The regional health service's limb centre is tendering for a body-powered below-elbow arm prosthesis with a five-finger hand, for adults who can't or won't depend on charging. We would make about 100 a year, each to its wearer's measurements. The reference wearer has lost her left forearm but kept a strong elbow.

Her measurements:
- The stump ends 90 mm below the elbow axis.
- The upper arm is 230 mm round.
- The sound side measures 250 mm from elbow axis to wrist and 80 mm across the palm. The new arm should match it.

What she needs:
- Carry a 5 kg bag by a 30 mm handle with the arm hanging.
- Take 50 N across the hand with the elbow out straight.
- Pinch with at least 15 N, and hold a 66 mm drinks can.
- Bend the elbow through at least 100°.
- Turn the hand through at least 150° with her other hand. It must then stay put against 1.5 N m of twist.
- Put the arm on and take it off with one hand.

Limits:
- 700 g at most for the whole arm.
- 120 mm at most across the arm at the elbow and above, so that it goes into a coat sleeve.
- It is worn ten hours a day for a few hundred grips, in rain and over the washing-up bowl.
- Whatever touches skin needs evidence to ISO 10993.

The centre's technicians do their own repairs. They want to change worn parts with hand tools, without sending the arm back.

We are a small orthopaedic workshop that prints and machines in small lots. We have no nylon powder printer, and a mould made for one wearer is no use for the next.

# The design

**What the elbow and the hand have to carry**

Three cases size the arm. The bag pulls 50 N lengthwise. With the elbow straight, 50 N across the knuckles, 329 mm from the elbow, gives 50 × 0.329 = 16.5 N m. The grip loads every part from the source of power to the fingertips.

**Where the power comes from**

A shoulder harness gives plenty of cord travel and works at any elbow angle, but its loop round the other shoulder is awkward to put on with one hand. She has a strong elbow, so I use that. A cuff on the upper arm is hinged to the forearm, and a cord passes behind the hinge. Bending the elbow draws the cord and closes the hand; springs open it. The price is that grip follows elbow angle.

The cord runs round a guide at 10 mm radius. Over 110° that draws 10 × 1.92 = 19.2 mm. A 20 mm radius would draw twice as much, but needs a disc over 40 mm across under a strut head of 26 mm, and doubles the effort for the same cord pull.

**A hand that shuts before the elbow has finished**

The empty hand closes in 10.3 mm of cord, which is 59° of elbow. A plain cord would lock the elbow there. So a preloaded spring sits between the elbow's cord and the hand's cord. It has 2.7 mm wire, 16 active coils and a rate of 3.9 N/mm. Fitted at 86 mm from 125 mm free, it holds 39 × 3.9, about 150 N, before it yields. At full bend it gives 150 + 8.9 × 3.9 = 185 N, or about 1.8 N m at the elbow before friction.

The spring works in a sliding aluminium barrel, 102 mm long, between stump and wrist. The socket ends 96 mm below the elbow, and the raised barrel comes up to 111 mm.

**Carrying with a straight arm**

With the arm hanging, the elbow draws nothing, so the hand would open under the bag. A dial on the cuff winds the same cord. Its brass spool has a 7 mm core, and 13 clicks of 15° take in 13.6 mm, more than the hand needs to shut. Pulling the knob out 1.3 mm frees the ratchet.

Elbow and dial together draw 32.8 mm. The spring's plunger has 33 mm, so the spring stops at about 280 N and never goes solid.

**Five fingers on one cord**

If all fingers were tied to one bar, the first to touch would stop the rest. Instead the cord pulls an aluminium slider with a balance beam. One tendon loop serves index and middle finger, another ring and little finger, and each runs round a sheave. The arms are 7 and 19 mm, so the first pair gets 19/26 = 73% of the beam's pull. The sheaves hang 6 mm below the pivot, so the share grows as the beam swings. The thumb's tendon goes straight to the slider.

A tendon acts at about 15 mm from a closed knuckle but under 4 mm from the next joint while that is open. In a pinch the tips of thumb, index and middle finger therefore stay back on their stops, and they curl only round something held. Each joint is a tongue in a fork on a 3 mm steel pin, with an acetal bush and a torsion spring inside.

**A wrist with a cord through its middle**

A standard threaded wrist stud is solid where the cord must pass. I use a hollow aluminium spigot with an 8 mm bore, turning in two acetal bushes. The cord's upper end lies on the axis, so turning the wrist doesn't change its length.

Four sprung balls drop into cones at 45° steps. They hold 4 × 31 N × 17 mm = 2.1 N m before friction. A circlip carries those springs and the bag, at most 124 + 50 = 174 N. With 50 N across the knuckles the spigot sees 50 × 79 / 132 mm³ = 30 MPa.

**Elbow hinges and stops**

Each strut turns on a stainless post in an acetal bush, and an M4 screw clamps the post to an aluminium hub bonded into the forearm's ear. Wedges on the ears meet the struts at both ends of travel. The straight stop bears about 23 mm from the axis, so 16.5 N m puts some 700 N on the pair. Their roots yield locally if the stump takes no share. So they must be thickened, and the resin must stretch at least 20% before it breaks.

**Making a different arm each time**

At 100 arms a year, all different, moulds are out. Cuff, shell, socket, palm and digits are printed in a tough resin that has yet to prove safe on skin. Finger joints get 0.4 mm of gap at each side, and pivots are reamed in line. Most threads in resin are brass inserts set in epoxy, as cured resin doesn't melt round a hot insert. The outer pieces are lacquered.

Small common pieces are mostly turned: stainless for posts and axles, acetal for bushes and the cord guide, brass for the spool and sheaves. The beam's plates are laser-cut aluminium. Screws, dowels, clips, balls and PTFE tube are bought.

**The cord's way down**

The 1 mm braided polyethylene cord runs from the spool through the outer strut and round the elbow guide. It then follows a PTFE tube in a printed duct past the socket. A brass nipple lets the cartridge turn with the wrist. Finger tendons are 0.8 mm, each clamped under a screw in its fingertip. Friction may raise the pull at the dial to about 360 N, an estimate still to be tested; the knotted cord's strength must be set against it.

**Assembly and repair**

The hand is built first: slider and beam, fingers, spigot, collar, balls. The loaded cartridge stands on the collar and its cage is screwed down over it. The palm is closed and the tendons are set. The shell slides over the cage and takes three screws, then cuff, dial and socket follow. For work on cord or spring, the dial's knob comes off, the cord is untied from its spool, and the same three screws free the shell from the cage. The socket is held by three more screws, so it can be renewed alone.

**Check against the brief**

- **Fit:** met. 250 mm to the wrist, 79 mm across the palm, 94 mm from the elbow axis to the socket's floor, and 73 mm between the cuff's pads, which is 230 mm round. The stump's girth isn't among her measurements; we must ask for it before the socket is printed.
- **Mass, 700 g:** to be tested. The design figure is 548 g; dense resin and the steel spring may take it to about 623 g before the hook and the thicker stop roots named below, to be weighed.
- **Width, 120 mm:** met, 61.2 + 48.3 = 109.5 mm over dial screw and elbow cap.
- **Elbow 100°, wrist 150°:** met in travel, 110° and 180°. Even greased, the wrist takes about 3.2 N m to turn, so her other hand must try it.
- **Wrist hold, 1.5 N m:** met at each 45° step, 2.1 N m. The cones need grease at service; dry, the wrist turns very stiffly.
- **5 kg bag:** missed. I estimate 50 N on a 30 mm handle, which leaves no margin. Thin handles will slip out well below that. So a steel hook that folds out of the palm must bear the handle; it adds weight. Its size, its pivot, its catch and its seat beside the slider have still to be worked out. Nor is it shown that cuff and socket stay on her under bag and arm, about 55 N; that needs a trial on her before release.
- **50 N with the elbow straight:** missed, because of the stop roots. They must be thickened to bear 16.5 N m without yielding or help from the stump, which may cost some of the spare 10° of bend. How thick depends on the chosen resin's yield and on the stress where wedge and ear meet, both still to be worked out.
- **Pinch, 15 N:** to be tested; estimate 19 N at full elbow bend, less at smaller angles.
- **66 mm can:** to be tested; estimated opening 86 mm.
- **One-handed fitting:** to be tested. The strap runs round a bar and closes on itself by hook and loop.
- **Water and daily wear:** to be tested. Bearings are open and the collar has drains, but washing takes grease out, so a greasing interval must be set. The resin must also keep its strength in hot water.
- **ISO 10993:** to be tested on cured, finished pieces, foam pads and strap included.
- **Repair with hand tools:** to be tested. Screws give access to the cords and the main spring, but some cords need spliced eyes, that spring must be drawn back against 150 N, and the finger springs need their hinge pins driven out. A screw press that bears on the plunger, not on a cord that may be frayed, goes to the centre with the first arm, to let the main spring out slowly and not at the technician. The hand's cord is first taken off its stud and hangs through the press's slotted tube. The tube straddles the barrel's pin and lifts the plunger 1 mm, against about 154 N. With the pin out, the screw lets the spring down its 39 mm.

Two limits remain. A much longer stump leaves no room for the cartridge. And if ring and little finger hold alone, the beam leans on the thumb's post: at 185 N its stud then sees 185 × 19 / 7 = 500 N, and at 280 N 760 N. A bag will end up on these two. With a 4 mm stud in an acetal slider, 760 N would press the seat with about 190 MPa, some three times what acetal bears, and bend the stud as well. So the slider is milled from aluminium, and stud and post are 6 mm thick where the beam bears. The seat then sees about 130 MPa and the steel 170 MPa, and they yield at some 275 and 240 MPa. This grip also tips the slider on its rods, where bare aluminium could jam, so acetal bushes line its bores. Their friction may still take a third of the pull, so the grip left to these two fingers must be measured.

**Dropped bags and yielding stops**

The model that follows still lacks the hook and the thicker stop roots. Both hold up release to any wearer. The main spring and either cord tied to it may be changed only with the screw press, since each change lets that spring loose. The press isn't drawn yet either, and must be ready before the first cartridge is loaded.

design.py (build123d, millimetres) builds the pieces and their assembly, and ends with product, the parts list, where each made piece names the folder of its shop programs. Its other words: bodies: what moves as one, the first standing still; joins: how the copies of a body hold; joints: a tree, each at 0 in the pose drawn; holds_by: the pair that keeps a setting, or hand, or load; flexible: thin and springy; stops: copies that meet at the end of a range; couples: gears, screws, belts and cables; followers: pushed along until they touch; springs: their two ends; cables: drawn only; order: each copy with the way it comes from, and how far; show: about six seconds of the product at work; stands: false if it is held, hung or bolted down; mounted: what a wall, door or bench holds; in_place: wound, tied or threaded where it sits; carries: the load of its use; yearly: how many are made in a year; spec: the ratings, loads, sizes and flows of such a product; turn: leaves its place by turning; drives: what moves each axis; tools: tool points with their payload. Part 1 of 3:

FILE: design.py
"""Elbow-driven below-elbow prosthesis, left side: cuff with tension dial, forearm, indexing wrist, five-finger hand."""

import functools
import math
from bisect import bisect
from itertools import accumulate

from build123d import *


# The arm's frame: origin amid the elbow, z up the forearm, the outer side at -y, the front at -x.
OUTER, INNER = -1, 1
LEAN = 20
ELBOW_HEIGHT = 377.2
FOREARM_LENGTH = 250
WRIST_TURN = -10
CUFF_TILT = -5

# Screws, pins and fits
M3, M3_CLEAR, M3_COARSE, M4, M4_CLEAR = 3, 3.4, 3.6, 4, 4.5  # ISO 273
SUNK_HEAD = {M3: 6.72, M4: 8.96}  # ISO 10642
INSERT_D, INSERT_HOLE, INSERT_LONG, INSERT_SHORT = 4, 4.1, 5, 4  # knurled brass, bonded with epoxy
PIN_D, DOWEL_GRIP = 3, 0.03  # ISO 2338 dowels, and how much smaller their holes in aluminium are reamed
PIN_HOLE, KNURL_L = 2.98, 2.5  # a hinge pin of h9 bar is a push fit, and its knurled end holds it
RUN = 0.1  # play of a running or bonded fit
GRIP = 0.08  # interference of the acetal bushes, which are shut in as well
GAP = 0.4  # room between printed pieces that move
LEAD_IN = 0.3
CORD_D, TENDON_D, CHANNEL_D, KNOT_BORE = 1, 0.8, 2.6, 1.3

CUFF_W, CUFF_DEPTH, CUFF_SET_BACK, CUFF_BORE_R, CUFF_EDGE = 94, 87, 2, 40.3, 1.5
CUFF_FULLNESS = [(130, 2), (88, 2), (50, 2.4), (0, 3.4), (-35, 3.6)]  # height, fullness: the band is oval, the struts' heads are flat
BAND_TOP, BAND_LOW, BAND_FRONT_LOW = 124, 94, 88
TAB_END, TAB_CORNER, STRUT_BLEND = 24, 6, 9
STRUT_FACE = 40.5  # the struts' inner faces, from the middle
STRUT_HEAD_R, STRUT_NECK = 13, 11
STRUT_SLOT, BAND_VENT, BAND_VENT_ANGLES = (-2.5, 54, 60, 10), (22, 14), (142, 172)  # x, height, length, width; length, width
BEAK_REACH, BEAK_ANGLE, BEAK_R, BEAK_RIM, BEAK_PANEL_DEPTH = 28, 207, 2.2, 2.2, 1.3
STRAP_W, STRAP_T, STRAP_LOW = 25, 1.5, 95.5
STRAP_START, STRAP_TURN, STRAP_END, STRAP_FLAT = -76, 60, -48, 2  # degrees round the cuff, and the length of the flat before the bar
STRAP_SCREW_ANGLE, STRAP_SCREW_PITCH, ACCESS_D = -67, 13, 7
STRAP_BAR_D, STRAP_BEND_R = 5.3, 3.5
PAD_T, PAD_LOW, PAD_TOP = 3, 76, 121
BACK_PAD_SPAN, LINER_SPAN = (-78, 74), (77, 280)

# Tension dial; levels are distances from the cuff's middle. One click takes in 1 mm of cord; at 150 N it winds with 0.7 N m and pulls free with 45 N.
DIAL_X, DIAL_Z = -5, 107
DIAL_D, DIAL_SEAT, DIAL_TOP, DIAL_EDGE, DIAL_LIP, DIAL_NOTCHES = 33, 47.5, 55, 3, 49.5, 24
DIAL_NOSE, DIAL_FLARE = (4.5, -17, 3), 2.5
HOUSING_D, HOUSING_T = 29, 2.4
KNOB_D, KNOB_TOP, KNOB_FLUTES, KNOB_LIFT = 21, 58.5, 16, 1.3
DIAL_CAP_D, DIAL_CAP_T = 11, 2
SPOOL_D, SPOOL_CORE_D, SPOOL_HUB_D, SPOOL_LOW, SPOOL_TOP, SPOOL_FLANGE, SPOOL_W, SPOOL_PLAY, SPOOL_KNOT_R = 12, 7, 9, 42.8, 53.2, 1, 3, 0.3, 4.4
SPOOL_KNOT_W, SPOOL_NOTCH_D, SPOOL_NOTCH_R, SPOOL_NOTCH_ANGLE = 2.4, 1.6, 5.4, -45
TEETH, TOOTH_H, TOOTH_L, TEETH_R, TEETH_W, TEETH_LEVEL, CLICKS = 24, 1, 2.5, 9.8, 2.8, 50.2, 13
PAWL_TEETH, PAWL_R, PAWL_W, PAWL_ARC, PAWL_FOOT_ARC = (9, 10, 11, 12), 10.6, 4.2, 60, 72
PAWL_ANGLE, PAWL_LOW, PAWL_SPRING_SEAT, PAWL_PLAY = 150, 46.4, 43.4, 0.15  # the teeth push it toward one of the housing's screws
DIAL_LUG_R, DIAL_LUG_W, DIAL_LUG_ANGLES, DIAL_LUG_TOP, DIAL_LUG_ROOT = 7.8, 3, (-60, 40), 53.6, 1.2
DIAL_POST_D, DIAL_POST_SEAT_D, DIAL_POST_HEAD_D, DIAL_POST_HEAD_T, DIAL_POST_TOP = 5, 6.4, 17, 2.2, 57.5
DIAL_SCREW_R, DIAL_SCREW_ANGLES = 10.3, (75, 250)

# Elbow
ELBOW_RANGE = 110
EAR_IN, EAR_OUT = 31, 39.5
STOP_FOOT, STOP_TOP = (20, 11, 34), {OUTER: (43, 6, 13), INNER: (46, 10, 18)}  # level, reach along the strut, reach along the beak
STOP_WEB = [(24, -10, -40, 11), (EAR_OUT, -12, -26, 4)]  # level, then x, z and radius of its lower end
ELBOW_CAP_D, ELBOW_CAP_CENTRE_D, ELBOW_CAP_SEAT, ELBOW_CAP_TOP = 19, 13, 44.3, 48.3
GUIDE_D, GUIDE_T, GUIDE_CORD_R, GUIDE_FLARE = 22, 2.7, 10, 20
HUB_D, HUB_HEAD_D, HUB_HEAD_T = 15, 21, 1.2
POST_D, POST_PILOT, POST_HEAD_D, POST_HEAD_T, POST_TOP = 8, 2, 13, 1.5, 46.2
ELBOW_BUSH_D, ELBOW_FLANGE_D = 10, 20

# Forearm: depth below the elbow, outer side, inner side, front, back, fullness, wall
SHELL_ROWS = [(-16, -36, 36, -30, 44, 2.3, 2.2), (10, -36.5, 36.5, -30, 44, 2.3, 2.2), (27, -36.5, 36.5, -29, 43, 2.2, 2.2), (41, -35, 35, -28, 42, 2, 2.2),
              (60, -33, 33, -26.5, 39.5, 2, 2), (93, -30, 30, -25, 35.5, 2, 1.8), (130, -27.5, 27.5, -24, 32, 2, 1.8), (167, -25.5, 25.5, -23.5, 28.5, 2, 1.8),
              (205, -24, 24, -23.5, 25.5, 2, 1.8), (232, -23.5, 23.5, -23.5, 23.5, 2, 1.8)]
EAR_ROWS = [(-14, -EAR_OUT, EAR_OUT, -24, 30, 2.6), (10, -EAR_OUT, EAR_OUT, -24, 31, 2.6), (27, -EAR_OUT + 0.2, EAR_OUT - 0.2, -22, 33, 2.4), (45, -37.8, 37, -17, 33, 2.2),
            (62, -34.3, 32.2, -14, 30, 2), (78, -29.8, 29.8, -13, 27, 2)]  # the swellings that carry the struts, and fade into the shell
SHELL_RIM_BACK = [(11, -3), (20, -18), (31, -27), (48, -26)]
SHELL_RIM_FRONT = [(-11, -3), (-17, -20), (-34, -28)]
SOCKET_ROWS = [(-22, -30.5, 30.5, -28, 32, 2, 2), (-14, -30, 30, -27, 30, 2, 2), (-8, -29.5, 29.5, -26, 28, 2, 2), (2, -30.5, 30.5, -26, 31, 2, 2),
               (14, -30.5, 30.5, -25, 34.5, 2, 2), (28, -30.5, 30.5, -24, 36.5, 2, 2.5), (41, -30.5, 30.5, -23.5, 37.5, 2, 3.5), (54, -27, 27, -21.5, 34.5, 2, 1.8),
               (68, -23, 23, -18.5, 30.5, 2, 1.8), (80, -18.5, 18.5, -14.5, 25.5, 2, 1.8)]  # below the shell's rim
SOCKET_DOME, SOCKET_EDGE = 16, 0.7
SOCKET_RIM = [(-34, -24), (-18, -19), (-9, 8), (4, 18), (20, 16), (40, 9)]
SOCKET_SCREW_X, SOCKET_SCREW_Z, SOCKET_SCREW_ANGLES = 7, -41, (-38, 38, 180)
SOCKET_SCREW_TOP, SOCKET_LAND_R, SOCKET_LAND_D = 34.5, 31.6, 12
NUT_FACE_R, NUT_D, NUT_FLANGE_D, NUT_FLANGE_T = 27.8, 6, 9, 0.8  # the nut lies below the socket's wall, and the screw ends 0.7 short of its face
DUCT_WAY, DUCT_BEND_R, DUCT_D = [(34, -52), (26.5, -83), (0, -112), (0, -121.5)], 16, 6.6  # distance from the axis, height
DUCT_WEB, DUCT_WEB_T, DUCT_RIB_H = [(40, -70), (27, -83), (8, -100), (-40, -100), (-40, -110), (40, -110)], 2, 7
DUCT_FLANGE_W, DUCT_NOSE_D = 12, 10.5  # the duct's tapered nose dips into the barrel when that is lifted
LINER_D, LINER_BORE, LINER_TOP, LINER_BUSH_D, LINER_BUSH_L = 3, 2, -24, 4.5, 3  # PTFE tube

# Wrist; heights above the hand's top face. Four balls hold it with 2.1 N m before friction.
# Their bores and cones are packed with PTFE grease, so that the other hand turns it with 3.2 N m.
WRIST_D, WRIST_SEAM, COLLAR_TOP = 47, 0.5, 18
COLLAR_FLUTES, FLUTE_R, FLUTE_DEPTH = 30, 16, 0.25
WRIST_RANGE, WRIST_STEPS = 180, 8
COLLAR_FLOOR, COLLAR_SCREW_R, COLLAR_DRAIN_D, COLLAR_DRAIN_ANGLE = 17, 17.7, 5.2, 21
SHELL_SCREW_TOP, SHELL_SCREW_Z, SHELL_SCREW_ANGLES = 23.3, 27, (45, 135, 225)
SPIGOT_D, SPIGOT_BORE, SPIGOT_TOP, SPIGOT_FLANGE_D, SPIGOT_FLANGE_T, SPIGOT_SCREW_R, SPIGOT_SCREW_ANGLE = 12, 8, 21, 41, 3, 10.5, 60
WRIST_BUSH_D, WRIST_BUSH_L, WRIST_FLANGE_D = 15, 6, 17.5
DETENTS, DETENT_R, DETENT_ANGLE, DETENT_HOLE, DETENT_CONE_D, BALL_D = 4, 17, 45, 3.5, 5.2, 6
WRIST_STOP_R, WRIST_STOP_ANGLE, WRIST_STOP_PIN = 10.5, 15, 6

# Overload cartridge: a preloaded spring between the main cord and the hand's cord
# The barrel moves with the hand's slider. The plunger has room for all the cord that elbow and dial together can draw, so it never goes solid.
CAGE_FOOT_D, CAGE_FOOT_T, CAGE_WALL, CAGE_SLEEVE_TOP, CAGE_TOP, CAGE_BOSS_W, CAGE_INSERT_R, BARREL_PLAY = 41, 3, 1.4, 33, 55, 8, 20.3, 0.3
BARREL_D, BARREL_BORE, BARREL_ROOF, BARREL_MOUTH, BARREL_BAND_D, BARREL_BAND_L = 24.6, 23, 1.5, 12, 26.4, 13
BARREL_PIN_D, BARREL_PIN_L, BARREL_PIN_Z = 5, 26, 25
PLUNGER_D, PLUNGER_HOLLOW, PLUNGER_HEAD_T, PLUNGER_FLOOR, CORD_HOLE = 14, 10, 4, 5, 2
NIPPLE_D, NIPPLE_L, NIPPLE_BORE = 5, 5, 1.2
OVERLOAD_TRAVEL = 33
SHEAVE_D, SHEAVE_CORD_R, SHEAVE_W = 10, 4, 3
SMALL_CLIP, WRIST_CLIP = (4, 9, 0.7), (10, 20, 1.2)  # DIN 6799: groove, outside, thickness

# Coil springs: wire, outside, active coils, free length, fitted length
BALL_Z = BALL_D / math.sqrt(2) - DETENT_CONE_D / 2
DETENT_SPRING_LOW = BALL_Z + 2.15
DIAL_SPRING = (0.5, 7, 2.5, 9, DIAL_POST_TOP - SPOOL_TOP)
PAWL_SPRING = (0.3, 4, 3, 5.5, PAWL_LOW - PAWL_SPRING_SEAT)
DETENT_SPRING = (0.9, 6, 7, 18.2, COLLAR_FLOOR - DETENT_SPRING_LOW)  # 31 N
OVERLOAD_SPRING = (2.7, 22.3, 16, 125, 86)  # with G = 70 GPa: 150 N as fitted, 3.9 N/mm, 280 N at the plunger's stop

# Palm: depth below the wrist, back, palm side, thumb side, little-finger side, fullness, depth of the hollows between the tendons
PALM_ROWS = [(0, -23.5, 23.5, -23.5, 23.5, 2, 0), (8, -23, 23, -24.5, 24.5, 2, 0), (16, -23, 22, -27, 27.5, 2.1, 0.4), (28, -23.5, 19, -31.5, 31, 2.3, 1.8),
             (45, -25, 14, -37.5, 35, 2.8, 3.8), (62, -25.5, 9, -40.5, 38, 3.3, 4.5), (72, -24.5, 3, -40, 38.5, 3.8, 4), (80, -23.5, -3, -38.5, 38.5, 4, 3.5), (88, -20.5, -7, -36.5, 36.5, 4, 1.5)]
PALM_WALL, PALM_SIDE_WALL, PALM_ROOM = 1.9, 3, (9.5, 66)
COVER_GAP, COVER_END_WALL, COVER_SCREWS, COVER_SCREW_SEAT = 0.2, 2, [(-33, -54), (27, -36), (5, -61)], 4
BOSS_D, BOSS_PILOT, COVER_BOSS_D = 8, 1.5, 11
CORD_WINDOWS, CORD_WINDOW_Y = [(-20, 9), (-5.5, 7), (12, 5), (26, 11)], (-7.5, 2.5)  # middle and width
PALM_PAD, PALM_PAD_AT, PALM_PAD_SLOPE = (26, 20), (8, 16.4, -32), 16
RUBBER_T = 2

# Equaliser
# The sheaves hang below the stud, so that the swing shortens the short arm and sends most of the pull to index and middle finger.
BEAM_AT, BEAM_AXLES, BEAM_RANGE = (-4, -3.5, -45), [(-7, -6), (19, -6)], 40
BEAM_T, BEAM_GAP, BEAM_HUB_R, BEAM_END_R, BEAM_CHEEK_R = 1.5, 3.4, 4.5, 3.2, 6
GUARD_OFFSET = 7.25  # a second axle stands 0.3 over each sheave's rim, so that a slack cord stays in its groove
AXLE_D, STUD_D, STUD_END = 4, 6, 5.2
SLIDER, SLIDER_AT, SLIDER_CORNER, SLIDER_BORE, SLIDER_TRAVEL = (27, 8.5, 21), (-2, -11.25, -40), 3, 3.2, 20
THUMB_POST_D, THUMB_POST_END_D, THUMB_POST_L, THUMB_POST_AT, THUMB_POST_NECK = 6, 5, 20, (-11, 2.5, -35.5), 3.4
GUIDE_ROD_X, GUIDE_ROD_L, RIB_T, SLIDER_BUSH_D = (2.4, 8), 55, 9, 4.5

# Digits. A segment's frame: origin on its root pin, x along it, y to the palm side, z along the pin.
# A tendon's arm is 15 mm at a closed knuckle, 18 mm at the thumb's root, and only the bush's radius at the next joint.
FINGER_PITCH, KNUCKLE_Y, KNUCKLE_Z, KNUCKLE_PIN_L = 19, -14, -79, 75
FINGER_BASE, LITTLE_BASE, THUMB_BASE = 38, 32, 38
FINGER_TIP, MIDDLE_TIP, LITTLE_TIP, THUMB_TIP = 38, 41, 33, 34
THUMB_GIRTH = 1.1
KNUCKLE, MIDDLE_JOINT, THUMB_ROOT, THUMB_JOINT = (10, 75), (22, 65), (12, 63), (4, 50)  # bend when open, range
HUB_R, TONGUE, HOOD, DIGIT_PIN_L, DIGIT_BUSH_D = 6.5, 10.4, 35, 16, 6.5
SPRING_SLOT, SPRING_Z, TENDON_SLOT, TENDON_Z, BASE_BORE = 5.4, -1, 1.2, 3.1, (6.5, -2, 12)  # the bore's size, z and floor
CROSS_PIN_D, CROSS_PIN_L, CROSS_PIN_AT, CROSS_PIN_END = 2, 10, (17, 5.5), 5.6
TENDON_POCKET = [(1, 6.5, -2.5, 7.5), (19.2, 2.9, 1.5, 3.9)]  # x, floor and both walls at its ends
BOLLARD_D, BOLLARD_AT, CLAMP_AT, CLAMP_ROOM, CLAMP_GAP = 5, (8, 1), (12.8, 5, -0.6), 6.4, 0.3  # the screw's head bears on the tendon alone, and flattens it to the gap
RETURN_WIRE, RETURN_R, RETURN_COILS, RETURN_PITCH, RETURN_LEG, RETURN_PRELOAD = 0.7, 4, 6, 0.75, 9, 42  # 940 MPa at a closed knuckle
TIP_PAD, THUMB_PAD, TIP_PAD_T, TIP_PAD_CORNER, TIP_PAD_BACK = (15, 12), (17, 16), 3, 5.5, 8
FINGER_END, THUMB_END = (20, 1, 20, 2.4, TIP_PAD), (-15, THUMB_GIRTH, 33, 1.6, THUMB_PAD)  # crook, girth, bevel and height of the pad's seat, pad
THUMB_AT, THUMB_SPREAD, THUMB_FORK_W, THUMB_FORK_R = (-19.5, 21.5, -45), 63, 21.5, 14
HEEL_ARM, HEEL_ANGLE, HEEL_END_R, HEEL_FOOT, HEEL_RUN_OUT, HEEL_SLOT = 17.3, 112, 3.8, (0, 5.5, 2.5), (29, 5, 4.2), (-3.9, -1.3)
THENAR_ROWS = [(12, 3, 13, -17, -6, 2), (18, 1, 19, -23.5, -5, 2.1), (27, 1, 25, -28, -6.5, 2.4), (36, 1, 30, -30, -8.5, 2.8), (45, 1, 31, -29.5, -9.5, 3.2),
               (51, 1, 27, -29.5, -9.5, 3), (56, 1, 14, -27, -12, 2.2)]

CORD_TRAVEL = GUIDE_CORD_R * math.radians(ELBOW_RANGE)
DIAL_RANGE = CLICKS * 360 / TEETH
FINGER_X = [(k - 1.5) * FINGER_PITCH for k in range(4)]
KNOB_LOW = TEETH_LEVEL + TOOTH_H
SPOOL_CORD_LEVEL = SPOOL_LOW + SPOOL_FLANGE + CORD_D / 2
GUIDE_LOW = EAR_OUT - GUIDE_T - RUN
CAGE_FOOT_TOP = COLLAR_FLOOR + CAGE_FOOT_T
PLUNGER_Z = BARREL_PIN_Z + BARREL_PIN_D / 2
ROOF_Z = PLUNGER_Z + PLUNGER_HEAD_T + OVERLOAD_SPRING[4]
BUSH_CORD_R, PIN_CORD_R = (DIGIT_BUSH_D + TENDON_D) / 2, (CROSS_PIN_D + TENDON_D) / 2
STRAP_R = CUFF_BORE_R - STRAP_T / 2
STRAP_SCREW_Z = [STRAP_LOW + (STRAP_W + way * STRAP_SCREW_PITCH) / 2 for way in (-1, 1)]
ON_FLOOR = (Align.CENTER, Align.CENTER, Align.MIN)
HANGING = (Align.CENTER, Align.CENTER, Align.MAX)

DOWN = Plane((0, 0, 0), x_dir=(0, 0, -1), z_dir=(1, 0, 0))
CUFF = Rot(0, CUFF_TILT, 0)
BAND = Pos(CUFF_SET_BACK, 0, 0)
HAND = Pos(0, 0, -FOREARM_LENGTH) * Rot(0, 0, WRIST_TURN)
THUMB = Pos(THUMB_AT) * Plane((0, 0, 0), x_dir=(0, 0, -1), z_dir=(-1, 0, 0)).location * Rot(0, 0, -THUMB_SPREAD)
BEAM = Pos(BEAM_AT) * Plane.XZ.location
PALM_PAD_PLACE = Pos(PALM_PAD_AT) * Rot(-90 - PALM_PAD_SLOPE, 0, 0) * Rot(0, 0, 90)
FLIP = Rot(180, 0, 0)


# ---------------------------------------------------------------- places and outlines

def polar(r, angle):
    return Vector(r * math.cos(math.radians(angle)), r * math.sin(math.radians(angle)))


def point(place, *xyz):
    return (place * Pos(*xyz)).position


def heading(place, *xyz):
    return (point(place, *xyz) - place.position).normalized()


def flank(side, level, x=0, z=0):
    """A plane that looks out to one side of the arm."""
    return Plane((x, side * level, z), x_dir=(1, 0, 0), z_dir=(0, side, 0))


def radial(angle, r, z, x=0):
    """A plane that looks away from an upright axis."""
    return Plane(Vector(x, 0, z) + polar(r, angle), x_dir=(0, 0, 1), z_dir=polar(1, angle))


def knuckle(x):
    return Pos(x, KNUCKLE_Y, KNUCKLE_Z) * DOWN.location * Rot(0, 0, KNUCKLE[0])


def next_joint(length, joint):
    return Pos(length, 0, 0) * Rot(0, 0, joint[0])


def sector(start, end, reach=30):
    return Face(Wire.make_polygon([Vector(0, 0), *(polar(reach, start + (end - start) * k / 6) for k in range(7))]))


def arc_band(r, width, start, end):
    """Part of a ring, with square ends."""
    arcs = [Edge.make_three_point_arc(*(polar(r + way * width / 2, a) for a in (start, (start + end) / 2, end))) for way in (-1, 1)]
    return Face(Wire([arcs[1], Edge.make_line(arcs[1] @ 1, arcs[0] @ 1), arcs[0], Edge.make_line(arcs[0] @ 0, arcs[1] @ 0)]))


def belt(*circles):
    """The outline that a belt takes round circles (x, y, r), listed anticlockwise."""
    runs = []
    for (x0, y0, r0), (x1, y1, r1) in zip(circles, circles[1:] + circles[:1]):
        runs.append(math.degrees(math.atan2(y1 - y0, x1 - x0) - math.acos((r0 - r1) / math.hypot(x1 - x0, y1 - y0))))
    edges = []
    for k, (x, y, r) in enumerate(circles):
        arrive, leave, (xn, yn, rn) = runs[k - 1], runs[k], circles[(k + 1) % len(circles)]
        edges.append(Edge.make_three_point_arc(*(Vector(x, y) + polar(r, arrive + (leave - arrive) % 360 * f) for f in (0, 0.5, 1))))
        edges.append(Edge.make_line(Vector(x, y) + polar(r, leave), Vector(xn, yn) + polar(rn, leave)))
    return Face(Wire(edges))


def rod(a, b, d):
    a, b = Vector(a), Vector(b)
    return Solid.make_cylinder(d / 2, (b - a).length, Plane(a, z_dir=b - a))


def pipe(way, d):
    return Solid.sweep(Face(Wire.make_circle(d / 2, Plane(way @ 0, z_dir=way % 0))), way)


def channel(points):
    """A round passage on a smooth curve through the points."""
    return pipe(Wire([Edge.make_spline([Vector(p) for p in points])]), CHANNEL_D)


def countersink(size, clear, depth):
    """The room for an ISO 10642 screw whose head is level with z = 0."""
    head = SUNK_HEAD[size] / 2
    return turned([(0, 4), (head, 4), (head, 0), (clear / 2, clear / 2 - head), (clear / 2, -depth), (0, -depth)])


def turned(profile):
    """A solid of revolution about z from corners (r, z)."""
    with BuildPart() as part:
        with BuildSketch(Plane.XZ):
            Polygon(*profile, align=None)
        revolve(axis=Axis.Z)
    return part.part


def headed(head_d, head_t, d, length):
    """Half section of a pin with a flat head on z = 0."""
    return [(0, 0), (head_d / 2 - LEAD_IN, 0), (head_d / 2, LEAD_IN), (head_d / 2, head_t), (d / 2, head_t), (d / 2, length - LEAD_IN), (d / 2 - LEAD_IN, length), (0, length)]


def collared(d, length, collar_d, collar_w):
    """Half section of a pin with a collar, about its middle plane."""
    half = [(collar_d / 2, collar_w / 2), (d / 2, collar_w / 2), (d / 2, length / 2 - LEAD_IN), (d / 2 - LEAD_IN, length / 2), (0, length / 2)]
    return [(r, -z) for r, z in reversed(half)] + half


# ---------------------------------------------------------------- sculpted bodies

def section(x, y0, y1, z0, z1, n, hollow=0, count=20):
    """A rounded outline across x; n is 2 for an ellipse and 4 for nearly square. hollow sinks the back between four tendons."""
    turns = [2 * math.pi * k / 720 + 1.4 for k in range(721)]
    full = lambda c: math.copysign(abs(c) ** (2 / n), c)
    fine = [Vector(x, (y0 + y1 + (y1 - y0) * full(math.cos(t))) / 2, (z0 + z1 + (z1 - z0) * full(math.sin(t))) / 2) for t in turns]
    run = [0, *accumulate((b - a).length for a, b in zip(fine, fine[1:]))]
    points = []
    for s in (run[-1] * k / count for k in range(count)):
        i = bisect(run, s) - 1
        p = fine[i] + (fine[i + 1] - fine[i]) * ((s - run[i]) / (run[i + 1] - run[i]))
        back = max(0, (y0 + y1 - 2 * p.Y) / (y1 - y0)) ** 4
        points.append(p + Vector(0, hollow * back * math.cos(math.pi * 4.1 * p.Z / (z1 - z0)) ** 2))
    return Wire([Edge.make_spline(points, periodic=True, parameters=list(range(count + 1)))])


def even(rows, count):
    """Rows at even steps on curves that pass through the given ones and never overshoot them."""
    steps = [math.hypot(b[0] - a[0], max(abs(v - u) for u, v in zip(a[1:5], b[1:5]))) for a, b in zip(rows, rows[1:])]
    rates = [[(v - u) / h for u, v in zip(a, b)] for a, b, h in zip(rows, rows[1:], steps)]
    slopes = [rates[0], *([2 * p * q / (p + q) if p * q > 0 else 0 for p, q in zip(a, b)] for a, b in zip(rates, rates[1:])), rates[-1]]
    out = []
    for i in range(count):
        s, k = i * sum(steps) / (count - 1), 0
        while k < len(steps) - 1 and s > steps[k]:
            s, k = s - steps[k], k + 1
        t, h = s / steps[k], steps[k]
        out.append([(1 + 2 * t) * (1 - t) ** 2 * a + t * (1 - t) ** 2 * h * p + t * t * (3 - 2 * t) * b + t * t * (t - 1) * h * q
                    for a, b, p, q in zip(rows[k], rows[k + 1], slopes[k], slopes[k + 1])])
    return out


def domed(rows, depth, rise=0):
    """The rows, closed by a dome beyond the last one; rise is the slope of its middle in y."""
    x, y0, y1, z0, z1, n = rows[-1][:6]
    out = [r[:6] for r in rows]
    for f in (0.93, 0.75, 0.5, 0.25, 0.08):
        on = depth * math.sqrt(1 - f * f)
        y, z = (y0 + y1) / 2 + rise * on, (z0 + z1) / 2
        out.append((x + on, y - f * (y1 - y0) / 2, y + f * (y1 - y0) / 2, z - f * (z1 - z0) / 2, z + f * (z1 - z0) / 2, 2 + (n - 2) * f))
    return out


def inside(rows):
    """The room inside rows whose last figure is the wall; it runs past the first one."""
    return [(x - (k == 0), y0 + wall, y1 - wall, z0 + wall, z1 - wall, n) for k, (x, y0, y1, z0, z1, n, wall) in enumerate(rows)]


def body(rows, at=Plane.XY, sections=16, count=20):
    return Solid.make_loft([at * section(*row, count=count) for row in even(rows, sections)])


# ---------------------------------------------------------------- cuff

def cuff_outline(side):
    """Side view of one half of the cuff: band, tab and strut, with the beak that stops the elbow when it is straight."""
    with BuildSketch() as sketch:
        add(belt((0, 0, STRUT_HEAD_R), (DIAL_X, DIAL_Z, STRUT_NECK)))
        low = BAND_LOW if side == OUTER else BAND_FRONT_LOW + 2
        Polygon((-CUFF_W / 2, BAND_FRONT_LOW), (DIAL_X, BAND_FRONT_LOW), (DIAL_X, low), (TAB_END, low), (TAB_END, BAND_TOP), (-CUFF_W / 2, BAND_TOP), align=None)
        fillet([v for v in sketch.vertices() if abs(v.X) < 2 * STRUT_HEAD_R - 5 and BAND_FRONT_LOW - 1 < v.Y < BAND_LOW + 1], STRUT_BLEND)
        fillet(sketch.vertices().group_by(Axis.X)[-1], TAB_CORNER)
        tip = polar(BEAK_REACH, 90 - BEAK_ANGLE)
        add(belt((0, 0, STRUT_HEAD_R), (tip.X, tip.Y, BEAK_R)))
    return sketch.sketch


def strap_bar():
    return polar(STRAP_R + STRAP_BEND_R, STRAP_TURN) + polar(STRAP_FLAT, STRAP_TURN + 90)


def main_cord_in_strut():
    """From the spool down inside the outer strut, and out of its inner face toward the guide. Its mouth is in line with the spool's lowest turn, with the knob in or out."""
    spool = DIAL_X + (SPOOL_CORE_D + CORD_D) / 2
    return [(spool + 0.3, -SPOOL_CORD_LEVEL - KNOB_LIFT / 2, DIAL_Z - 3), (spool + 1.3, -44.3, DIAL_Z - 19), (2.8, -43.6, 68), (6.2, -43.2, 38), (8.9, -40.2, 15), (9.6, -38.7, 7)]


def dial_place():
    return flank(OUTER, 0, DIAL_X, DIAL_Z).location


def dial_screws(level):
    return [Pos(polar(DIAL_SCREW_R, angle) + Vector(0, 0, level)) for angle in DIAL_SCREW_ANGLES]


def pawl_place(level):
    return Pos(polar(PAWL_R, PAWL_ANGLE) + Vector(0, 0, level))


def pawl_outline(angle, play=0):
    """It follows the ring of teeth, and its round end takes their push."""
    with BuildSketch() as outline:
        with BuildLine():
            arc = CenterArc((0, 0), PAWL_R, PAWL_ANGLE - angle / 2, angle)
        SlotArc(arc, PAWL_W + 2 * play)
    return outline.sketch


def beak_panel():
    """The sunk triangle between the cap and the beak's rim."""
    tip = polar(BEAK_REACH - 5, 90 - BEAK_ANGLE)
    with BuildSketch() as sketch:
        add(belt((0, 0, STRUT_HEAD_R - BEAK_RIM), (tip.X, tip.Y, 1.2)))
        Circle(ELBOW_CAP_D / 2 + BEAK_RIM, mode=Mode.SUBTRACT)
    return sketch.sketch


def make_cuff():
    rows = [(-z, -CUFF_W / 2, CUFF_W / 2, CUFF_SET_BACK - CUFF_DEPTH / 2, CUFF_SET_BACK + CUFF_DEPTH / 2, n) for z, n in CUFF_FULLNESS]
    with BuildPart() as cuff:
        for side in (OUTER, INNER):
            extrude(Plane.XZ * cuff_outline(side), amount=CUFF_W, dir=(0, side, 0))
        add(body(rows, DOWN, sections=10, count=36), mode=Mode.INTERSECT)
        skin = cuff.faces().filter_by(GeomType.BSPLINE)
        fillet([e for f in skin for e in f.edges() if sum(e in g.edges() for g in skin) == 1], CUFF_EDGE)
        # The dial's boss, blended into the strut over the cord
        for level, flare in ((CUFF_BORE_R - 4, DIAL_FLARE), (DIAL_SEAT, 0)):
            with BuildSketch(flank(OUTER, level, DIAL_X, DIAL_Z)):
                add(belt((0, 0, HOUSING_D / 2 + flare * 0.8), (DIAL_NOSE[0], DIAL_NOSE[1] - 3 * flare, DIAL_NOSE[2] + flare)))
        loft(ruled=True)
        with Locations((CUFF_SET_BACK, 0, PAD_LOW - 1)):
            Cylinder(CUFF_BORE_R, BAND_TOP, align=ON_FLOOR, mode=Mode.SUBTRACT)
            Box(CUFF_DEPTH, 2 * STRUT_FACE, BAND_TOP, align=HANGING, mode=Mode.SUBTRACT)
        # Pivots: seats for bush and cap, and the panel in each beak
        for side in (OUTER, INNER):
            with Locations(flank(side, ELBOW_CAP_SEAT)):
                Cylinder(ELBOW_CAP_D / 2 + RUN, 5, align=ON_FLOOR, mode=Mode.SUBTRACT)
                Cylinder(ELBOW_BUSH_D / 2, 12, mode=Mode.SUBTRACT)
            extrude(Plane.XZ.offset(-side * (CUFF_W / 2 - BEAK_PANEL_DEPTH)) * beak_panel(), amount=2, dir=(0, side, 0), mode=Mode.SUBTRACT)
        # Dial: room for spool, post and pawl, and the housing's inserts
        with Locations(dial_place() * Pos(0, 0, CUFF_BORE_R + DIAL_POST_HEAD_T)):
            Cylinder(SPOOL_D / 2 + SPOOL_PLAY, 12, mode=Mode.SUBTRACT)
            Cylinder(DIAL_POST_HEAD_D / 2 + RUN, 8, align=HANGING, mode=Mode.SUBTRACT)
        with BuildSketch(flank(OUTER, PAWL_LOW - TOOTH_H - RUN, DIAL_X, DIAL_Z)):
            add(pawl_outline(PAWL_FOOT_ARC, GAP / 2))
        extrude(amount=5, mode=Mode.SUBTRACT)
        with Locations(dial_place() * pawl_place(PAWL_SPRING_SEAT)):
            Cylinder(PAWL_SPRING[1] / 2 + 0.15, 5, align=ON_FLOOR, mode=Mode.SUBTRACT)
        with Locations(*(dial_place() * place for place in dial_screws(DIAL_SEAT))):
            Hole(INSERT_HOLE / 2, INSERT_SHORT + 0.3)
        add(channel(main_cord_in_strut()), mode=Mode.SUBTRACT)
        # Strap: inserts under the outer tab, holes for the driver across from them, a slot and bar in the inner tab
        with Locations(*(radial(STRAP_SCREW_ANGLE, CUFF_BORE_R + INSERT_SHORT, z, CUFF_SET_BACK) for z in STRAP_SCREW_Z)):
            Cylinder(INSERT_HOLE / 2, 6, align=HANGING, mode=Mode.SUBTRACT)
        with Locations(*(radial(STRAP_SCREW_ANGLE + 180, CUFF_BORE_R, z, CUFF_SET_BACK) for z in STRAP_SCREW_Z)):
            Cylinder(ACCESS_D / 2, 20, mode=Mode.SUBTRACT)
        with BuildSketch(Plane.XY.offset(STRAP_LOW - 0.5)):
            with Locations(BAND * Pos(strap_bar()) * Rot(0, 0, STRAP_TURN)):
                with Locations((0, -4)):
                    Rectangle(16, 20)
                Circle(STRAP_BAR_D / 2, mode=Mode.SUBTRACT)
        extrude(amount=STRAP_W + 1, mode=Mode.SUBTRACT)
        # Vents in the band and the inner strut
        with BuildSketch(*(radial(angle, CUFF_BORE_R, DIAL_Z - 1, CUFF_SET_BACK) for angle in BAND_VENT_ANGLES)):
            SlotOverall(*BAND_VENT)
        with BuildSketch(flank(INNER, STRUT_FACE, *STRUT_SLOT[:2])):
            SlotOverall(*STRUT_SLOT[2:], rotation=90 - math.degrees(math.atan2(-DIAL_X, DIAL_Z)))
        extrude(amount=10, both=True, mode=Mode.SUBTRACT)
    return cuff.part


def strap_runs():
    """The strap's middle line as (flat, radius, angle): round the back of the arm, round the bar and back onto itself."""
    bar, back = strap_bar(), STRAP_R + STRAP_T + 0.05
    lands = math.degrees(math.atan2(bar.Y, bar.X) - math.acos((back - STRAP_BEND_R) / bar.length))
    return [(0, STRAP_R, STRAP_TURN - STRAP_START), (STRAP_FLAT, STRAP_BEND_R, lands - STRAP_TURN - 180),
            (math.sqrt(bar.length**2 - (back - STRAP_BEND_R) ** 2), back, STRAP_END - lands)]


def make_strap():
    with BuildPart() as strap:
        with BuildLine(Plane.XY.offset(STRAP_LOW)) as middle:
            at, way = polar(STRAP_R, STRAP_START), STRAP_START + 90
            for flat, radius, angle in strap_runs():
                if flat:
                    at = Line(at, at + polar(flat, way)) @ 1
                at, way = JernArc(at, polar(1, way), radius, angle) @ 1, way + angle
        with BuildSketch(Plane(polar(STRAP_R, STRAP_START) + Vector(0, 0, STRAP_LOW), x_dir=(0, 0, 1), z_dir=polar(1, STRAP_START + 90))):
            Rectangle(STRAP_W, STRAP_T, align=(Align.MIN, Align.CENTER))
        sweep(path=middle.wire())
        with Locations(*(radial(STRAP_SCREW_ANGLE, STRAP_R, z) for z in STRAP_SCREW_Z)):
            Cylinder(M3_CLEAR / 2, 2 * STRAP_T, mode=Mode.SUBTRACT)
    return strap.part


def pad(outside, span):
    with BuildPart() as foam:
        with BuildSketch(Plane.XZ.rotated((0, 0, span[0]))):
            with Locations((outside, PAD_LOW)):
                Rectangle(PAD_T, PAD_TOP - PAD_LOW, align=(Align.MAX, Align.MIN))
        revolve(axis=Axis.Z, revolution_arc=span[1] - span[0])
    return foam.part


def make_strap_pad():
    return pad(CUFF_BORE_R - STRAP_T, BACK_PAD_SPAN)


def make_cuff_pad():
    return pad(CUFF_BORE_R, LINER_SPAN)


# ---------------------------------------------------------------- tension dial; z is the level

def ratchet(root, way, numbers, play=0):
    """Face teeth that stand (way 1) or hang (way -1) from the level root; the cord pulls clockwise, onto their steep faces."""
    with BuildPart() as teeth:
        for angle in (360 * k / TEETH for k in numbers):
            with BuildSketch(Plane(polar(TEETH_R, angle) + Vector(0, 0, root), x_dir=polar(1, angle + 90), z_dir=polar(1, angle))):
                Polygon((-way * play, 0), (-way * play, way * TOOTH_H * (1 - play / TOOTH_L)), (-way * TOOTH_L, 0), align=None)
            extrude(amount=TEETH_W)
    return teeth.part


def make_dial_housing():
    """Guides the pawl, and carries the lug that ends the knob's turn both ways."""
    top = DIAL_SEAT + HOUSING_T
    with BuildPart() as housing:
        with Locations((0, 0, DIAL_SEAT)):
            Cylinder(HOUSING_D / 2, HOUSING_T, align=ON_FLOOR)
        chamfer(housing.edges().sort_by(Axis.Z)[-1], LEAD_IN)
        with BuildSketch(Plane.XY.offset(top)):
            add(arc_band(DIAL_LUG_R, DIAL_LUG_W, *DIAL_LUG_ANGLES))
        extrude(amount=DIAL_LUG_TOP - top, dir=(0, 0, 1))
        fillet(housing.edges().filter_by(GeomType.LINE).filter_by_position(Axis.Z, top - RUN, top + RUN), DIAL_LUG_ROOT)
        Hole(SPOOL_D / 2 + SPOOL_PLAY, 2 * top)
        with BuildSketch(Plane.XY.offset(DIAL_SEAT)):
            add(pawl_outline(PAWL_ARC, PAWL_PLAY))
        extrude(amount=HOUSING_T, mode=Mode.SUBTRACT)
        with Locations(*dial_screws(top - RUN)):
            add(countersink(M3, M3_CLEAR, HOUSING_T), mode=Mode.SUBTRACT)
    return housing.part


def make_dial_pawl():
    """It bears no load while the knob is wound, so its light spring seats it in every tooth."""
    with BuildPart() as pawl:
        add(ratchet(TEETH_LEVEL, 1, PAWL_TEETH, RUN))
        for angle, top, mode in ((PAWL_ARC, DIAL_TOP, Mode.INTERSECT), (PAWL_ARC, TEETH_LEVEL, Mode.ADD), (PAWL_FOOT_ARC, DIAL_SEAT, Mode.ADD)):
            with BuildSketch(Plane.XY.offset(PAWL_LOW)):
                add(pawl_outline(angle))
            extrude(amount=top - PAWL_LOW, mode=mode)
    return pawl.part


def make_dial_knob():
    """Both steps of the dial turn as one; the rim overhangs the housing as a lip to pull it by."""
    with BuildPart() as knob:
        with Locations((0, 0, DIAL_LIP)):
            Cylinder(DIAL_D / 2, DIAL_TOP - DIAL_LIP, align=ON_FLOOR)
        fillet(knob.edges().sort_by(Axis.Z)[-1], DIAL_EDGE)
        with Locations((0, 0, DIAL_LIP)):
            with PolarLocations(DIAL_D / 2 + 1.1, DIAL_NOTCHES):
                Cylinder(1.5, DIAL_TOP, align=ON_FLOOR, mode=Mode.SUBTRACT)
        with Locations((0, 0, DIAL_TOP)):
            Cylinder(KNOB_D / 2, KNOB_TOP - DIAL_TOP, align=ON_FLOOR)
        fillet(knob.edges().sort_by(Axis.Z)[-1], 1.5)
        with Locations((0, 0, DIAL_TOP + 0.5)):
            with PolarLocations(KNOB_D / 2 + 1, KNOB_FLUTES):
                Cylinder(1.5, KNOB_TOP, align=ON_FLOOR, mode=Mode.SUBTRACT)
        # Underside: teeth, the groove for the housing's lug, the spool's seat; in the top, the cap's seat
        with Locations((0, 0, KNOB_LOW)):
            Cylinder(HOUSING_D / 2 + GAP, KNOB_LOW, align=HANGING, mode=Mode.SUBTRACT)
        add(ratchet(KNOB_LOW, -1, range(TEETH)))
        with BuildSketch(Plane.XY.offset(KNOB_LOW)):
            add(arc_band(DIAL_LUG_R, DIAL_LUG_W + 2 * SPOOL_PLAY, DIAL_LUG_ANGLES[0] - DIAL_RANGE, DIAL_LUG_ANGLES[1]))
        extrude(amount=DIAL_LUG_TOP + SPOOL_PLAY - KNOB_LOW, dir=(0, 0, 1), mode=Mode.SUBTRACT)
        with Locations((0, 0, SPOOL_TOP)):
            Cylinder((SPOOL_HUB_D + RUN) / 2, SPOOL_TOP, align=HANGING, mode=Mode.SUBTRACT)
        with Locations((0, 0, KNOB_TOP)):
            CounterBoreHole(DIAL_SPRING[1] / 2 + SPOOL_PLAY, DIAL_CAP_D / 2 + GAP, KNOB_TOP - DIAL_POST_TOP + KNOB_LIFT)
    return knob.part


SPOOL_FLANGE_TOP = KNOB_LOW - SPOOL_LOW
SPOOL = headed(SPOOL_D, SPOOL_FLANGE_TOP, SPOOL_HUB_D, SPOOL_TOP - SPOOL_LOW)
SPOOL_KNOT_Z = 2 * SPOOL_FLANGE + SPOOL_W
SPOOL_GROOVES = [(SPOOL_KNOT_Z, SPOOL_KNOT_W), (SPOOL_FLANGE, SPOOL_W)]
SPOOL_NOTCH = Pos(polar(SPOOL_NOTCH_R, SPOOL_NOTCH_ANGLE))


def make_dial_spool():
    """The cord's knot lies in the upper groove, and the lower one keeps two turns at the lug's stop."""
    with BuildPart() as spool:
        add(turned(SPOOL))
        for low, width in SPOOL_GROOVES:
            add(turned([(SPOOL_CORE_D / 2, low), (SPOOL_D, low), (SPOOL_D, low + width), (SPOOL_CORE_D / 2, low + width)]), mode=Mode.SUBTRACT)
        # The bore turns and slides on the post under the cord's pull, in PTFE grease; the ratchet's teeth stay dry.
        Hole(DIAL_POST_D / 2)
        with Locations((0, SPOOL_KNOT_R, 0)):
            Cylinder(KNOT_BORE / 2, SPOOL_KNOT_Z, align=ON_FLOOR, mode=Mode.SUBTRACT)
        # The cord lies in this notch while the wound spool goes into the cuff.
        with Locations(SPOOL_NOTCH):
            Cylinder(SPOOL_NOTCH_D / 2, SPOOL_FLANGE, align=ON_FLOOR, mode=Mode.SUBTRACT)
    return spool.part


def make_dial_cap():
    with BuildPart() as cap:
        Cylinder(DIAL_CAP_D / 2, DIAL_CAP_T, align=ON_FLOOR)
        fillet(cap.edges().sort_by(Axis.Z)[-1], 1)
        Hole(M3_CLEAR / 2)
    return cap.part


DIAL_POST_L, DIAL_POST_THREAD = DIAL_POST_TOP - CUFF_BORE_R, 6
DIAL_POST = [*headed(DIAL_POST_HEAD_D, DIAL_POST_HEAD_T, DIAL_POST_SEAT_D, DIAL_POST_L)[:5],
             *headed(DIAL_POST_SEAT_D, SPOOL_LOW - CUFF_BORE_R, DIAL_POST_D - RUN / 2, DIAL_POST_L)[3:]]


def make_dial_post():
    with BuildPart() as post:
        add(turned(DIAL_POST))
        with Locations((0, 0, DIAL_POST_L)):
            Hole(M3 / 2, DIAL_POST_THREAD)
            Hole(1.25, DIAL_POST_THREAD + 2)
    return post.part


# ---------------------------------------------------------------- elbow

# A hub is bonded into each ear on the bench. The post goes in from outside through the strut's bush, and its screw clamps it into the hub.
HUB_L, POST_L = EAR_OUT - EAR_IN, POST_TOP - EAR_OUT + POST_PILOT
ELBOW_HUB = headed(HUB_HEAD_D, HUB_HEAD_T, HUB_D - RUN, HUB_L)
ELBOW_POST = headed(POST_HEAD_D, POST_HEAD_T, POST_D - RUN, POST_L)
ELBOW_BUSH = headed(ELBOW_FLANGE_D, STRUT_FACE - EAR_OUT - RUN, ELBOW_BUSH_D + GRIP, POST_L - POST_HEAD_T - POST_PILOT - 2 * RUN)


def make_elbow_hub():
    with BuildPart() as hub:
        add(turned(ELBOW_HUB))
        with Locations((0, 0, HUB_L)):
            CounterBoreHole(M4 / 2, POST_D / 2, POST_PILOT)
    return hub.part


def make_elbow_post():
    with BuildPart() as post:
        add(turned(ELBOW_POST))
        with Locations(FLIP):
            add(countersink(M4, M4_CLEAR, POST_L), mode=Mode.SUBTRACT)
    return post.part


def bush(profile, bore):
    with BuildPart() as sleeve:
        add(turned(profile))
        Hole(bore / 2)
    return sleeve.part


def make_elbow_bush():
    return bush(ELBOW_BUSH, POST_D)


GROOVE_W = 1.3


def grooved(d, width, cord_r, bore):
    """A wheel with a cord groove, about its middle plane."""
    with BuildPart() as wheel:
        Cylinder(d / 2, width)
        with BuildSketch(Plane.XZ):
            with Locations((cord_r - CORD_D / 2, 0)):
                Rectangle(d, GROOVE_W, align=(Align.MIN, Align.CENTER))
        revolve(axis=Axis.Z, mode=Mode.SUBTRACT)
        Hole(bore / 2)
    return wheel.part


def make_cord_guide():
    """Its groove is round with flared flanks, so that the cord, which comes in aslant from the strut, stays clear of the rims."""
    flank_foot = Vector(GUIDE_CORD_R, 0) + polar(CORD_D / 2, 90 + GUIDE_FLARE)
    flank_top = flank_foot + polar(2 * CORD_D, GUIDE_FLARE)
    with BuildPart() as guide:
        Cylinder(GUIDE_D / 2, GUIDE_T)
        with BuildSketch(Plane.XZ):
            with BuildLine():
                flanks = Polyline(flank_foot, flank_top, (flank_top.X, -flank_top.Y), (flank_foot.X, -flank_foot.Y))
                ThreePointArc(flanks @ 1, (GUIDE_CORD_R - CORD_D / 2, 0), flanks @ 0)
            make_face()
        revolve(axis=Axis.Z, mode=Mode.SUBTRACT)
        Hole(HUB_D / 2)
    return guide.part


def make_elbow_cap():
    height = ELBOW_CAP_TOP - ELBOW_CAP_SEAT
    with BuildPart() as cap:
        Cylinder(ELBOW_CAP_D / 2, height, align=ON_FLOOR)
        fillet(cap.edges().sort_by(Axis.Z)[-1], 1.2)
        chamfer(cap.edges().sort_by(Axis.Z)[0], LEAD_IN)
        with BuildSketch(Plane.XZ):
            with Locations((ELBOW_CAP_CENTRE_D / 2, height)):
                Circle(0.45)
        revolve(axis=Axis.Z, mode=Mode.SUBTRACT)
        Cylinder(POST_HEAD_D / 2 + GAP, POST_TOP + 0.2 - ELBOW_CAP_SEAT, align=ON_FLOOR, mode=Mode.SUBTRACT)
    return cap.part


# ---------------------------------------------------------------- forearm

def elbow_stop(side):
    """A wedge at the front of an ear. The strut's beak meets one face when the arm is straight, its front edge the other at full bend."""
    straight = 450 - BEAK_ANGLE - math.degrees(math.acos((STRUT_HEAD_R - BEAK_R) / BEAK_REACH)) - CUFF_TILT
    bent = math.degrees(math.atan2(DIAL_Z, DIAL_X) + math.acos((STRUT_HEAD_R - STRUT_NECK) / math.hypot(DIAL_X, DIAL_Z))) - CUFF_TILT + ELBOW_RANGE
    corner = polar(STRUT_HEAD_R / math.cos(math.radians(bent - straight) / 2), (straight + bent) / 2)
    with BuildPart() as wedge:
        for level, on_strut, on_beak in (STOP_FOOT, STOP_TOP[side]):
            with BuildSketch(Plane.XZ.offset(-side * level)):
                with BuildLine():
                    faces = Polyline(corner + polar(on_strut, bent - 90), corner, corner + polar(on_beak, straight + 90))
                    SagittaArc(faces @ 1, faces @ 0, 0.1 * on_beak)
                make_face()
        loft(ruled=True)
    return wedge.part


def stop_web(side):
    """It lies under the strut's beak, and ties the wedge to the pivot's boss."""
    with BuildPart() as web:
        for level, *end in STOP_WEB:
            with BuildSketch(Plane.XZ.offset(-side * level)):
                add(belt((0, 0, STRUT_HEAD_R), end))
        loft(ruled=True)
    return web.part


def socket_screws(r):
    return [radial(angle, r, SOCKET_SCREW_Z, SOCKET_SCREW_X).location for angle in SOCKET_SCREW_ANGLES]


def shell_screws(r):
    return [radial(angle, r, SHELL_SCREW_Z).location for angle in SHELL_SCREW_ANGLES]


DUCT_START = Vector(GUIDE_CORD_R, -GUIDE_LOW - GUIDE_T / 2, 0)
DUCT = Plane((0, 0, 0), x_dir=DUCT_START, z_dir=DUCT_START.cross(Vector(0, 0, 1)))  # the upright plane in which the cord runs to the arm's axis
DUCT_MOUTH = DUCT_WAY[-1][1]


def duct_way(top, low):
    """The cord's line from the guide, past the socket, to the arm's axis, between two heights."""
    r, z = DUCT_WAY[0]
    with BuildLine(DUCT) as way:
        FilletPolyline((DUCT_START.length + (r - DUCT_START.length) * top / z, top), *DUCT_WAY[:-1], (0, low), radius=DUCT_BEND_R)
    return way.wire()


def shell_room():
    """The hollow of the shell, less the cord's duct and the webs that carry its pull into the wall."""
    sleeve = FOREARM_LENGTH - CAGE_SLEEVE_TOP - 1
    with BuildPart() as room:
        add(body(inside(SHELL_ROWS[:-1] + [(sleeve, *SHELL_ROWS[-1][1:])]), DOWN))
        add(pipe(duct_way(-4, DUCT_MOUTH), DUCT_D), mode=Mode.SUBTRACT)
        with BuildSketch(DUCT):
            Polygon(*DUCT_WEB, align=None)
        extrude(amount=DUCT_WEB_T / 2, both=True, mode=Mode.SUBTRACT)
        with Locations(DUCT.location * Pos(0, DUCT_WEB[-1][1] + DUCT_RIB_H / 2, 0)):
            Box(DUCT_WEB_T, DUCT_RIB_H, 80, mode=Mode.SUBTRACT)
        with Locations(DUCT.location * Pos(0, DUCT_WEB[-1][1] + DUCT_WEB_T / 2, 0)):
            Box(80, DUCT_WEB_T, DUCT_FLANGE_W, mode=Mode.SUBTRACT)
        with Locations((0, 0, DUCT_MOUTH)):
            Cone(DUCT_D / 2 + RUN, DUCT_NOSE_D / 2, DUCT_WEB[-1][1] + DUCT_WEB_T / 2 - DUCT_MOUTH, align=ON_FLOOR, mode=Mode.SUBTRACT)
    return room.part

def make_forearm_shell():
    with BuildPart() as shell:
        add(body([row[:6] for row in SHELL_ROWS], DOWN))
        add(body(EAR_ROWS, DOWN, sections=10, count=28))
        for side in (OUTER, INNER):
            add([elbow_stop(side), stop_web(side)])
        add(shell_room(), mode=Mode.SUBTRACT)
        with BuildSketch(Plane.XZ):
            with BuildLine():
                back, front = Spline(*SHELL_RIM_BACK), Spline(*SHELL_RIM_FRONT)
                Line(back @ 0, front @ 0)
                Polyline(back @ 1, (SHELL_RIM_BACK[-1][0], 30), (SHELL_RIM_FRONT[-1][0], 30), front @ 1)
            make_face()
        extrude(amount=50, both=True, mode=Mode.SUBTRACT)
        # Pivot bosses with the seats of hubs and guide
        for side in (OUTER, INNER):
            with Locations(flank(side, EAR_IN)):
                Cylinder(STRUT_HEAD_R, HUB_L, align=ON_FLOOR)
            with Locations(flank(side, EAR_IN + HUB_HEAD_T)):
                Cylinder(HUB_HEAD_D / 2 + RUN, 3, align=HANGING, mode=Mode.SUBTRACT)
                Cylinder(HUB_D / 2, 2 * HUB_L, mode=Mode.SUBTRACT)
        with BuildSketch(flank(OUTER, GUIDE_LOW)):
            Circle(GUIDE_D / 2 + GAP)
            add(sector(0, 190, STRUT_HEAD_R + 3))
        extrude(amount=STRUT_FACE - GUIDE_LOW, mode=Mode.SUBTRACT)
        # The duct: the liner is pushed in from the wrist up to a shoulder, and a bush closes the mouth behind it
        add(pipe(duct_way(LINER_TOP, DUCT_MOUTH - 1), LINER_D + GAP), mode=Mode.SUBTRACT)
        add(rod(DUCT_START, duct_way(LINER_TOP - 1, DUCT_MOUTH) @ 0, LINER_BORE), mode=Mode.SUBTRACT)
        with Locations((0, 0, DUCT_MOUTH + LINER_BUSH_L)):
            Cylinder((LINER_BUSH_D + RUN) / 2, 2 * LINER_BUSH_L, align=HANGING, mode=Mode.SUBTRACT)
        # Lands and holes for the socket
        with Locations(*socket_screws(SOCKET_LAND_R)):
            Cylinder(SOCKET_LAND_D / 2, 2, align=ON_FLOOR)
        with Locations(*socket_screws(SOCKET_SCREW_TOP)):
            add(countersink(M4, M4_CLEAR, 6), mode=Mode.SUBTRACT)
        # Wrist end: it slides over the cage's sleeve onto the collar
        bore = CAGE_FOOT_D / 2 + RUN
        with Locations(HAND * Pos(0, 0, COLLAR_TOP)):
            add(turned([(0, -1), (bore + 1.5, -1), (bore, 0.5), (bore, CAGE_SLEEVE_TOP), (0, CAGE_SLEEVE_TOP)]), mode=Mode.SUBTRACT)
        with Locations(*(HAND * place for place in shell_screws(SHELL_SCREW_TOP))):
            add(countersink(M3, M3_CLEAR, 4), mode=Mode.SUBTRACT)
    return shell.part


def make_inner_socket():
    with BuildPart() as socket:
        add(body(domed(SOCKET_ROWS, SOCKET_DOME), DOWN, sections=24))
        with Locations(*socket_screws(SOCKET_LAND_R)):
            Cylinder(SOCKET_LAND_D / 2 - 1, 2.5, align=HANGING)
        add(body(domed(inside(SOCKET_ROWS), SOCKET_DOME - SOCKET_ROWS[-1][6]), DOWN, sections=24), mode=Mode.SUBTRACT)
        with BuildSketch(Plane.XZ):
            with BuildLine():
                rim = Spline(*SOCKET_RIM)
                Polyline(rim @ 0, (SOCKET_RIM[0][0], 30), (SOCKET_RIM[-1][0], 30), rim @ 1)
            make_face()
        extrude(amount=50, both=True, mode=Mode.SUBTRACT)
        fillet(socket.faces().filter_by(GeomType.EXTRUSION).edges(), SOCKET_EDGE)
        with Locations(*socket_screws(NUT_FACE_R + NUT_FLANGE_T)):
            Cylinder(NUT_FLANGE_D / 2 + 0.2, 3, align=HANGING, mode=Mode.SUBTRACT)
            Cylinder(NUT_D / 2, 10, mode=Mode.SUBTRACT)
    return socket.part


SOCKET_NUT = headed(NUT_FLANGE_D, NUT_FLANGE_T, NUT_D - RUN, SOCKET_LAND_R - NUT_FACE_R - RUN)


def make_socket_nut():
    return bush(SOCKET_NUT, M4)


def liner_way():
    return duct_way(LINER_TOP, DUCT_MOUTH + LINER_BUSH_L)


def make_liner():
    way = liner_way()
    with BuildPart() as liner:
        with BuildSketch(Plane(way @ 0, z_dir=way % 0)):
            Circle(LINER_D / 2)
            Circle(LINER_BORE / 2, mode=Mode.SUBTRACT)
        sweep(path=way)
    return liner.part


def make_liner_bush():
    with BuildPart() as sleeve:
        add(plain_pin(LINER_BUSH_D, LINER_BUSH_L))
        Hole(LINER_BORE / 2)
    return sleeve.part


# ---------------------------------------------------------------- wrist and cartridge

def round_wrist(r, first, count, z):
    return [Pos(polar(r, first + 360 * k / count) + Vector(0, 0, z)) for k in range(count)]


def detents(z):
    return round_wrist(DETENT_R, DETENT_ANGLE, DETENTS, z)


def collar_screws(z):
    return round_wrist(COLLAR_SCREW_R, 0, DETENTS, z)


def spigot_screws(z):
    return round_wrist(SPIGOT_SCREW_R, SPIGOT_SCREW_ANGLE, 4, z)


def make_wrist_collar():
    with BuildPart() as collar:
        with Locations((0, 0, WRIST_SEAM)):
            Cylinder(WRIST_D / 2, COLLAR_TOP - WRIST_SEAM, align=ON_FLOOR)
        chamfer(collar.edges().filter_by(GeomType.CIRCLE), 0.6)
        with PolarLocations(WRIST_D / 2 + FLUTE_R - FLUTE_DEPTH, COLLAR_FLUTES):
            Cylinder(FLUTE_R, 3 * COLLAR_TOP, mode=Mode.SUBTRACT)
        with Locations((0, 0, COLLAR_TOP)):
            CounterBoreHole(WRIST_BUSH_D / 2, CAGE_FOOT_D / 2 + 0.2, COLLAR_TOP - COLLAR_FLOOR)
        with Locations(*collar_screws(COLLAR_FLOOR)):
            CounterBoreHole(M3_CLEAR / 2, INSERT_HOLE / 2, INSERT_LONG)
        # Balls and springs drop into their bores from above, and the cage's foot shuts them in; drains lie between
        with Locations(*detents(COLLAR_FLOOR)):
            Hole(BALL_D / 2 + 0.15)
        with Locations(*(place for way in (-1, 1) for place in round_wrist(COLLAR_SCREW_R, way * COLLAR_DRAIN_ANGLE, DETENTS, COLLAR_FLOOR))):
            Hole(COLLAR_DRAIN_D / 2)
        # The groove whose ends stop the wrist
        play = math.degrees(0.2 / WRIST_STOP_R)
        with BuildSketch():
            with BuildLine():
                arc = CenterArc((0, 0), WRIST_STOP_R, WRIST_STOP_ANGLE - WRIST_RANGE / 2 + play, WRIST_RANGE - 2 * play)
            SlotArc(arc, PIN_D + 0.4)
        extrude(amount=WRIST_STOP_PIN - SPIGOT_FLANGE_T + 0.5, mode=Mode.SUBTRACT)
    return collar.part


WRIST_BUSH = headed(WRIST_FLANGE_D, WRIST_SEAM, WRIST_BUSH_D + GRIP, WRIST_BUSH_L)
SHANK_R = (SPIGOT_D - RUN) / 2
WRIST_CLIP_Z = COLLAR_FLOOR + WRIST_SEAM + 0.3  # the detent springs take up this end play
SPIGOT = [(0, 0), (SPIGOT_FLANGE_D / 2 - LEAD_IN, 0), (SPIGOT_FLANGE_D / 2, LEAD_IN), (SPIGOT_FLANGE_D / 2, SPIGOT_FLANGE_T), (SHANK_R, SPIGOT_FLANGE_T),
          (SHANK_R, SPIGOT_FLANGE_T + SPIGOT_TOP - 0.6), (SHANK_R - 0.6, SPIGOT_FLANGE_T + SPIGOT_TOP), (0, SPIGOT_FLANGE_T + SPIGOT_TOP)]


def make_wrist_bush():
    return bush(WRIST_BUSH, SPIGOT_D)


def clip_groove(clip, z):
    groove, outside, thick = clip
    return turned([(groove / 2, z), (outside / 2, z), (outside / 2, z + thick + 0.1), (groove / 2, z + thick + 0.1)])
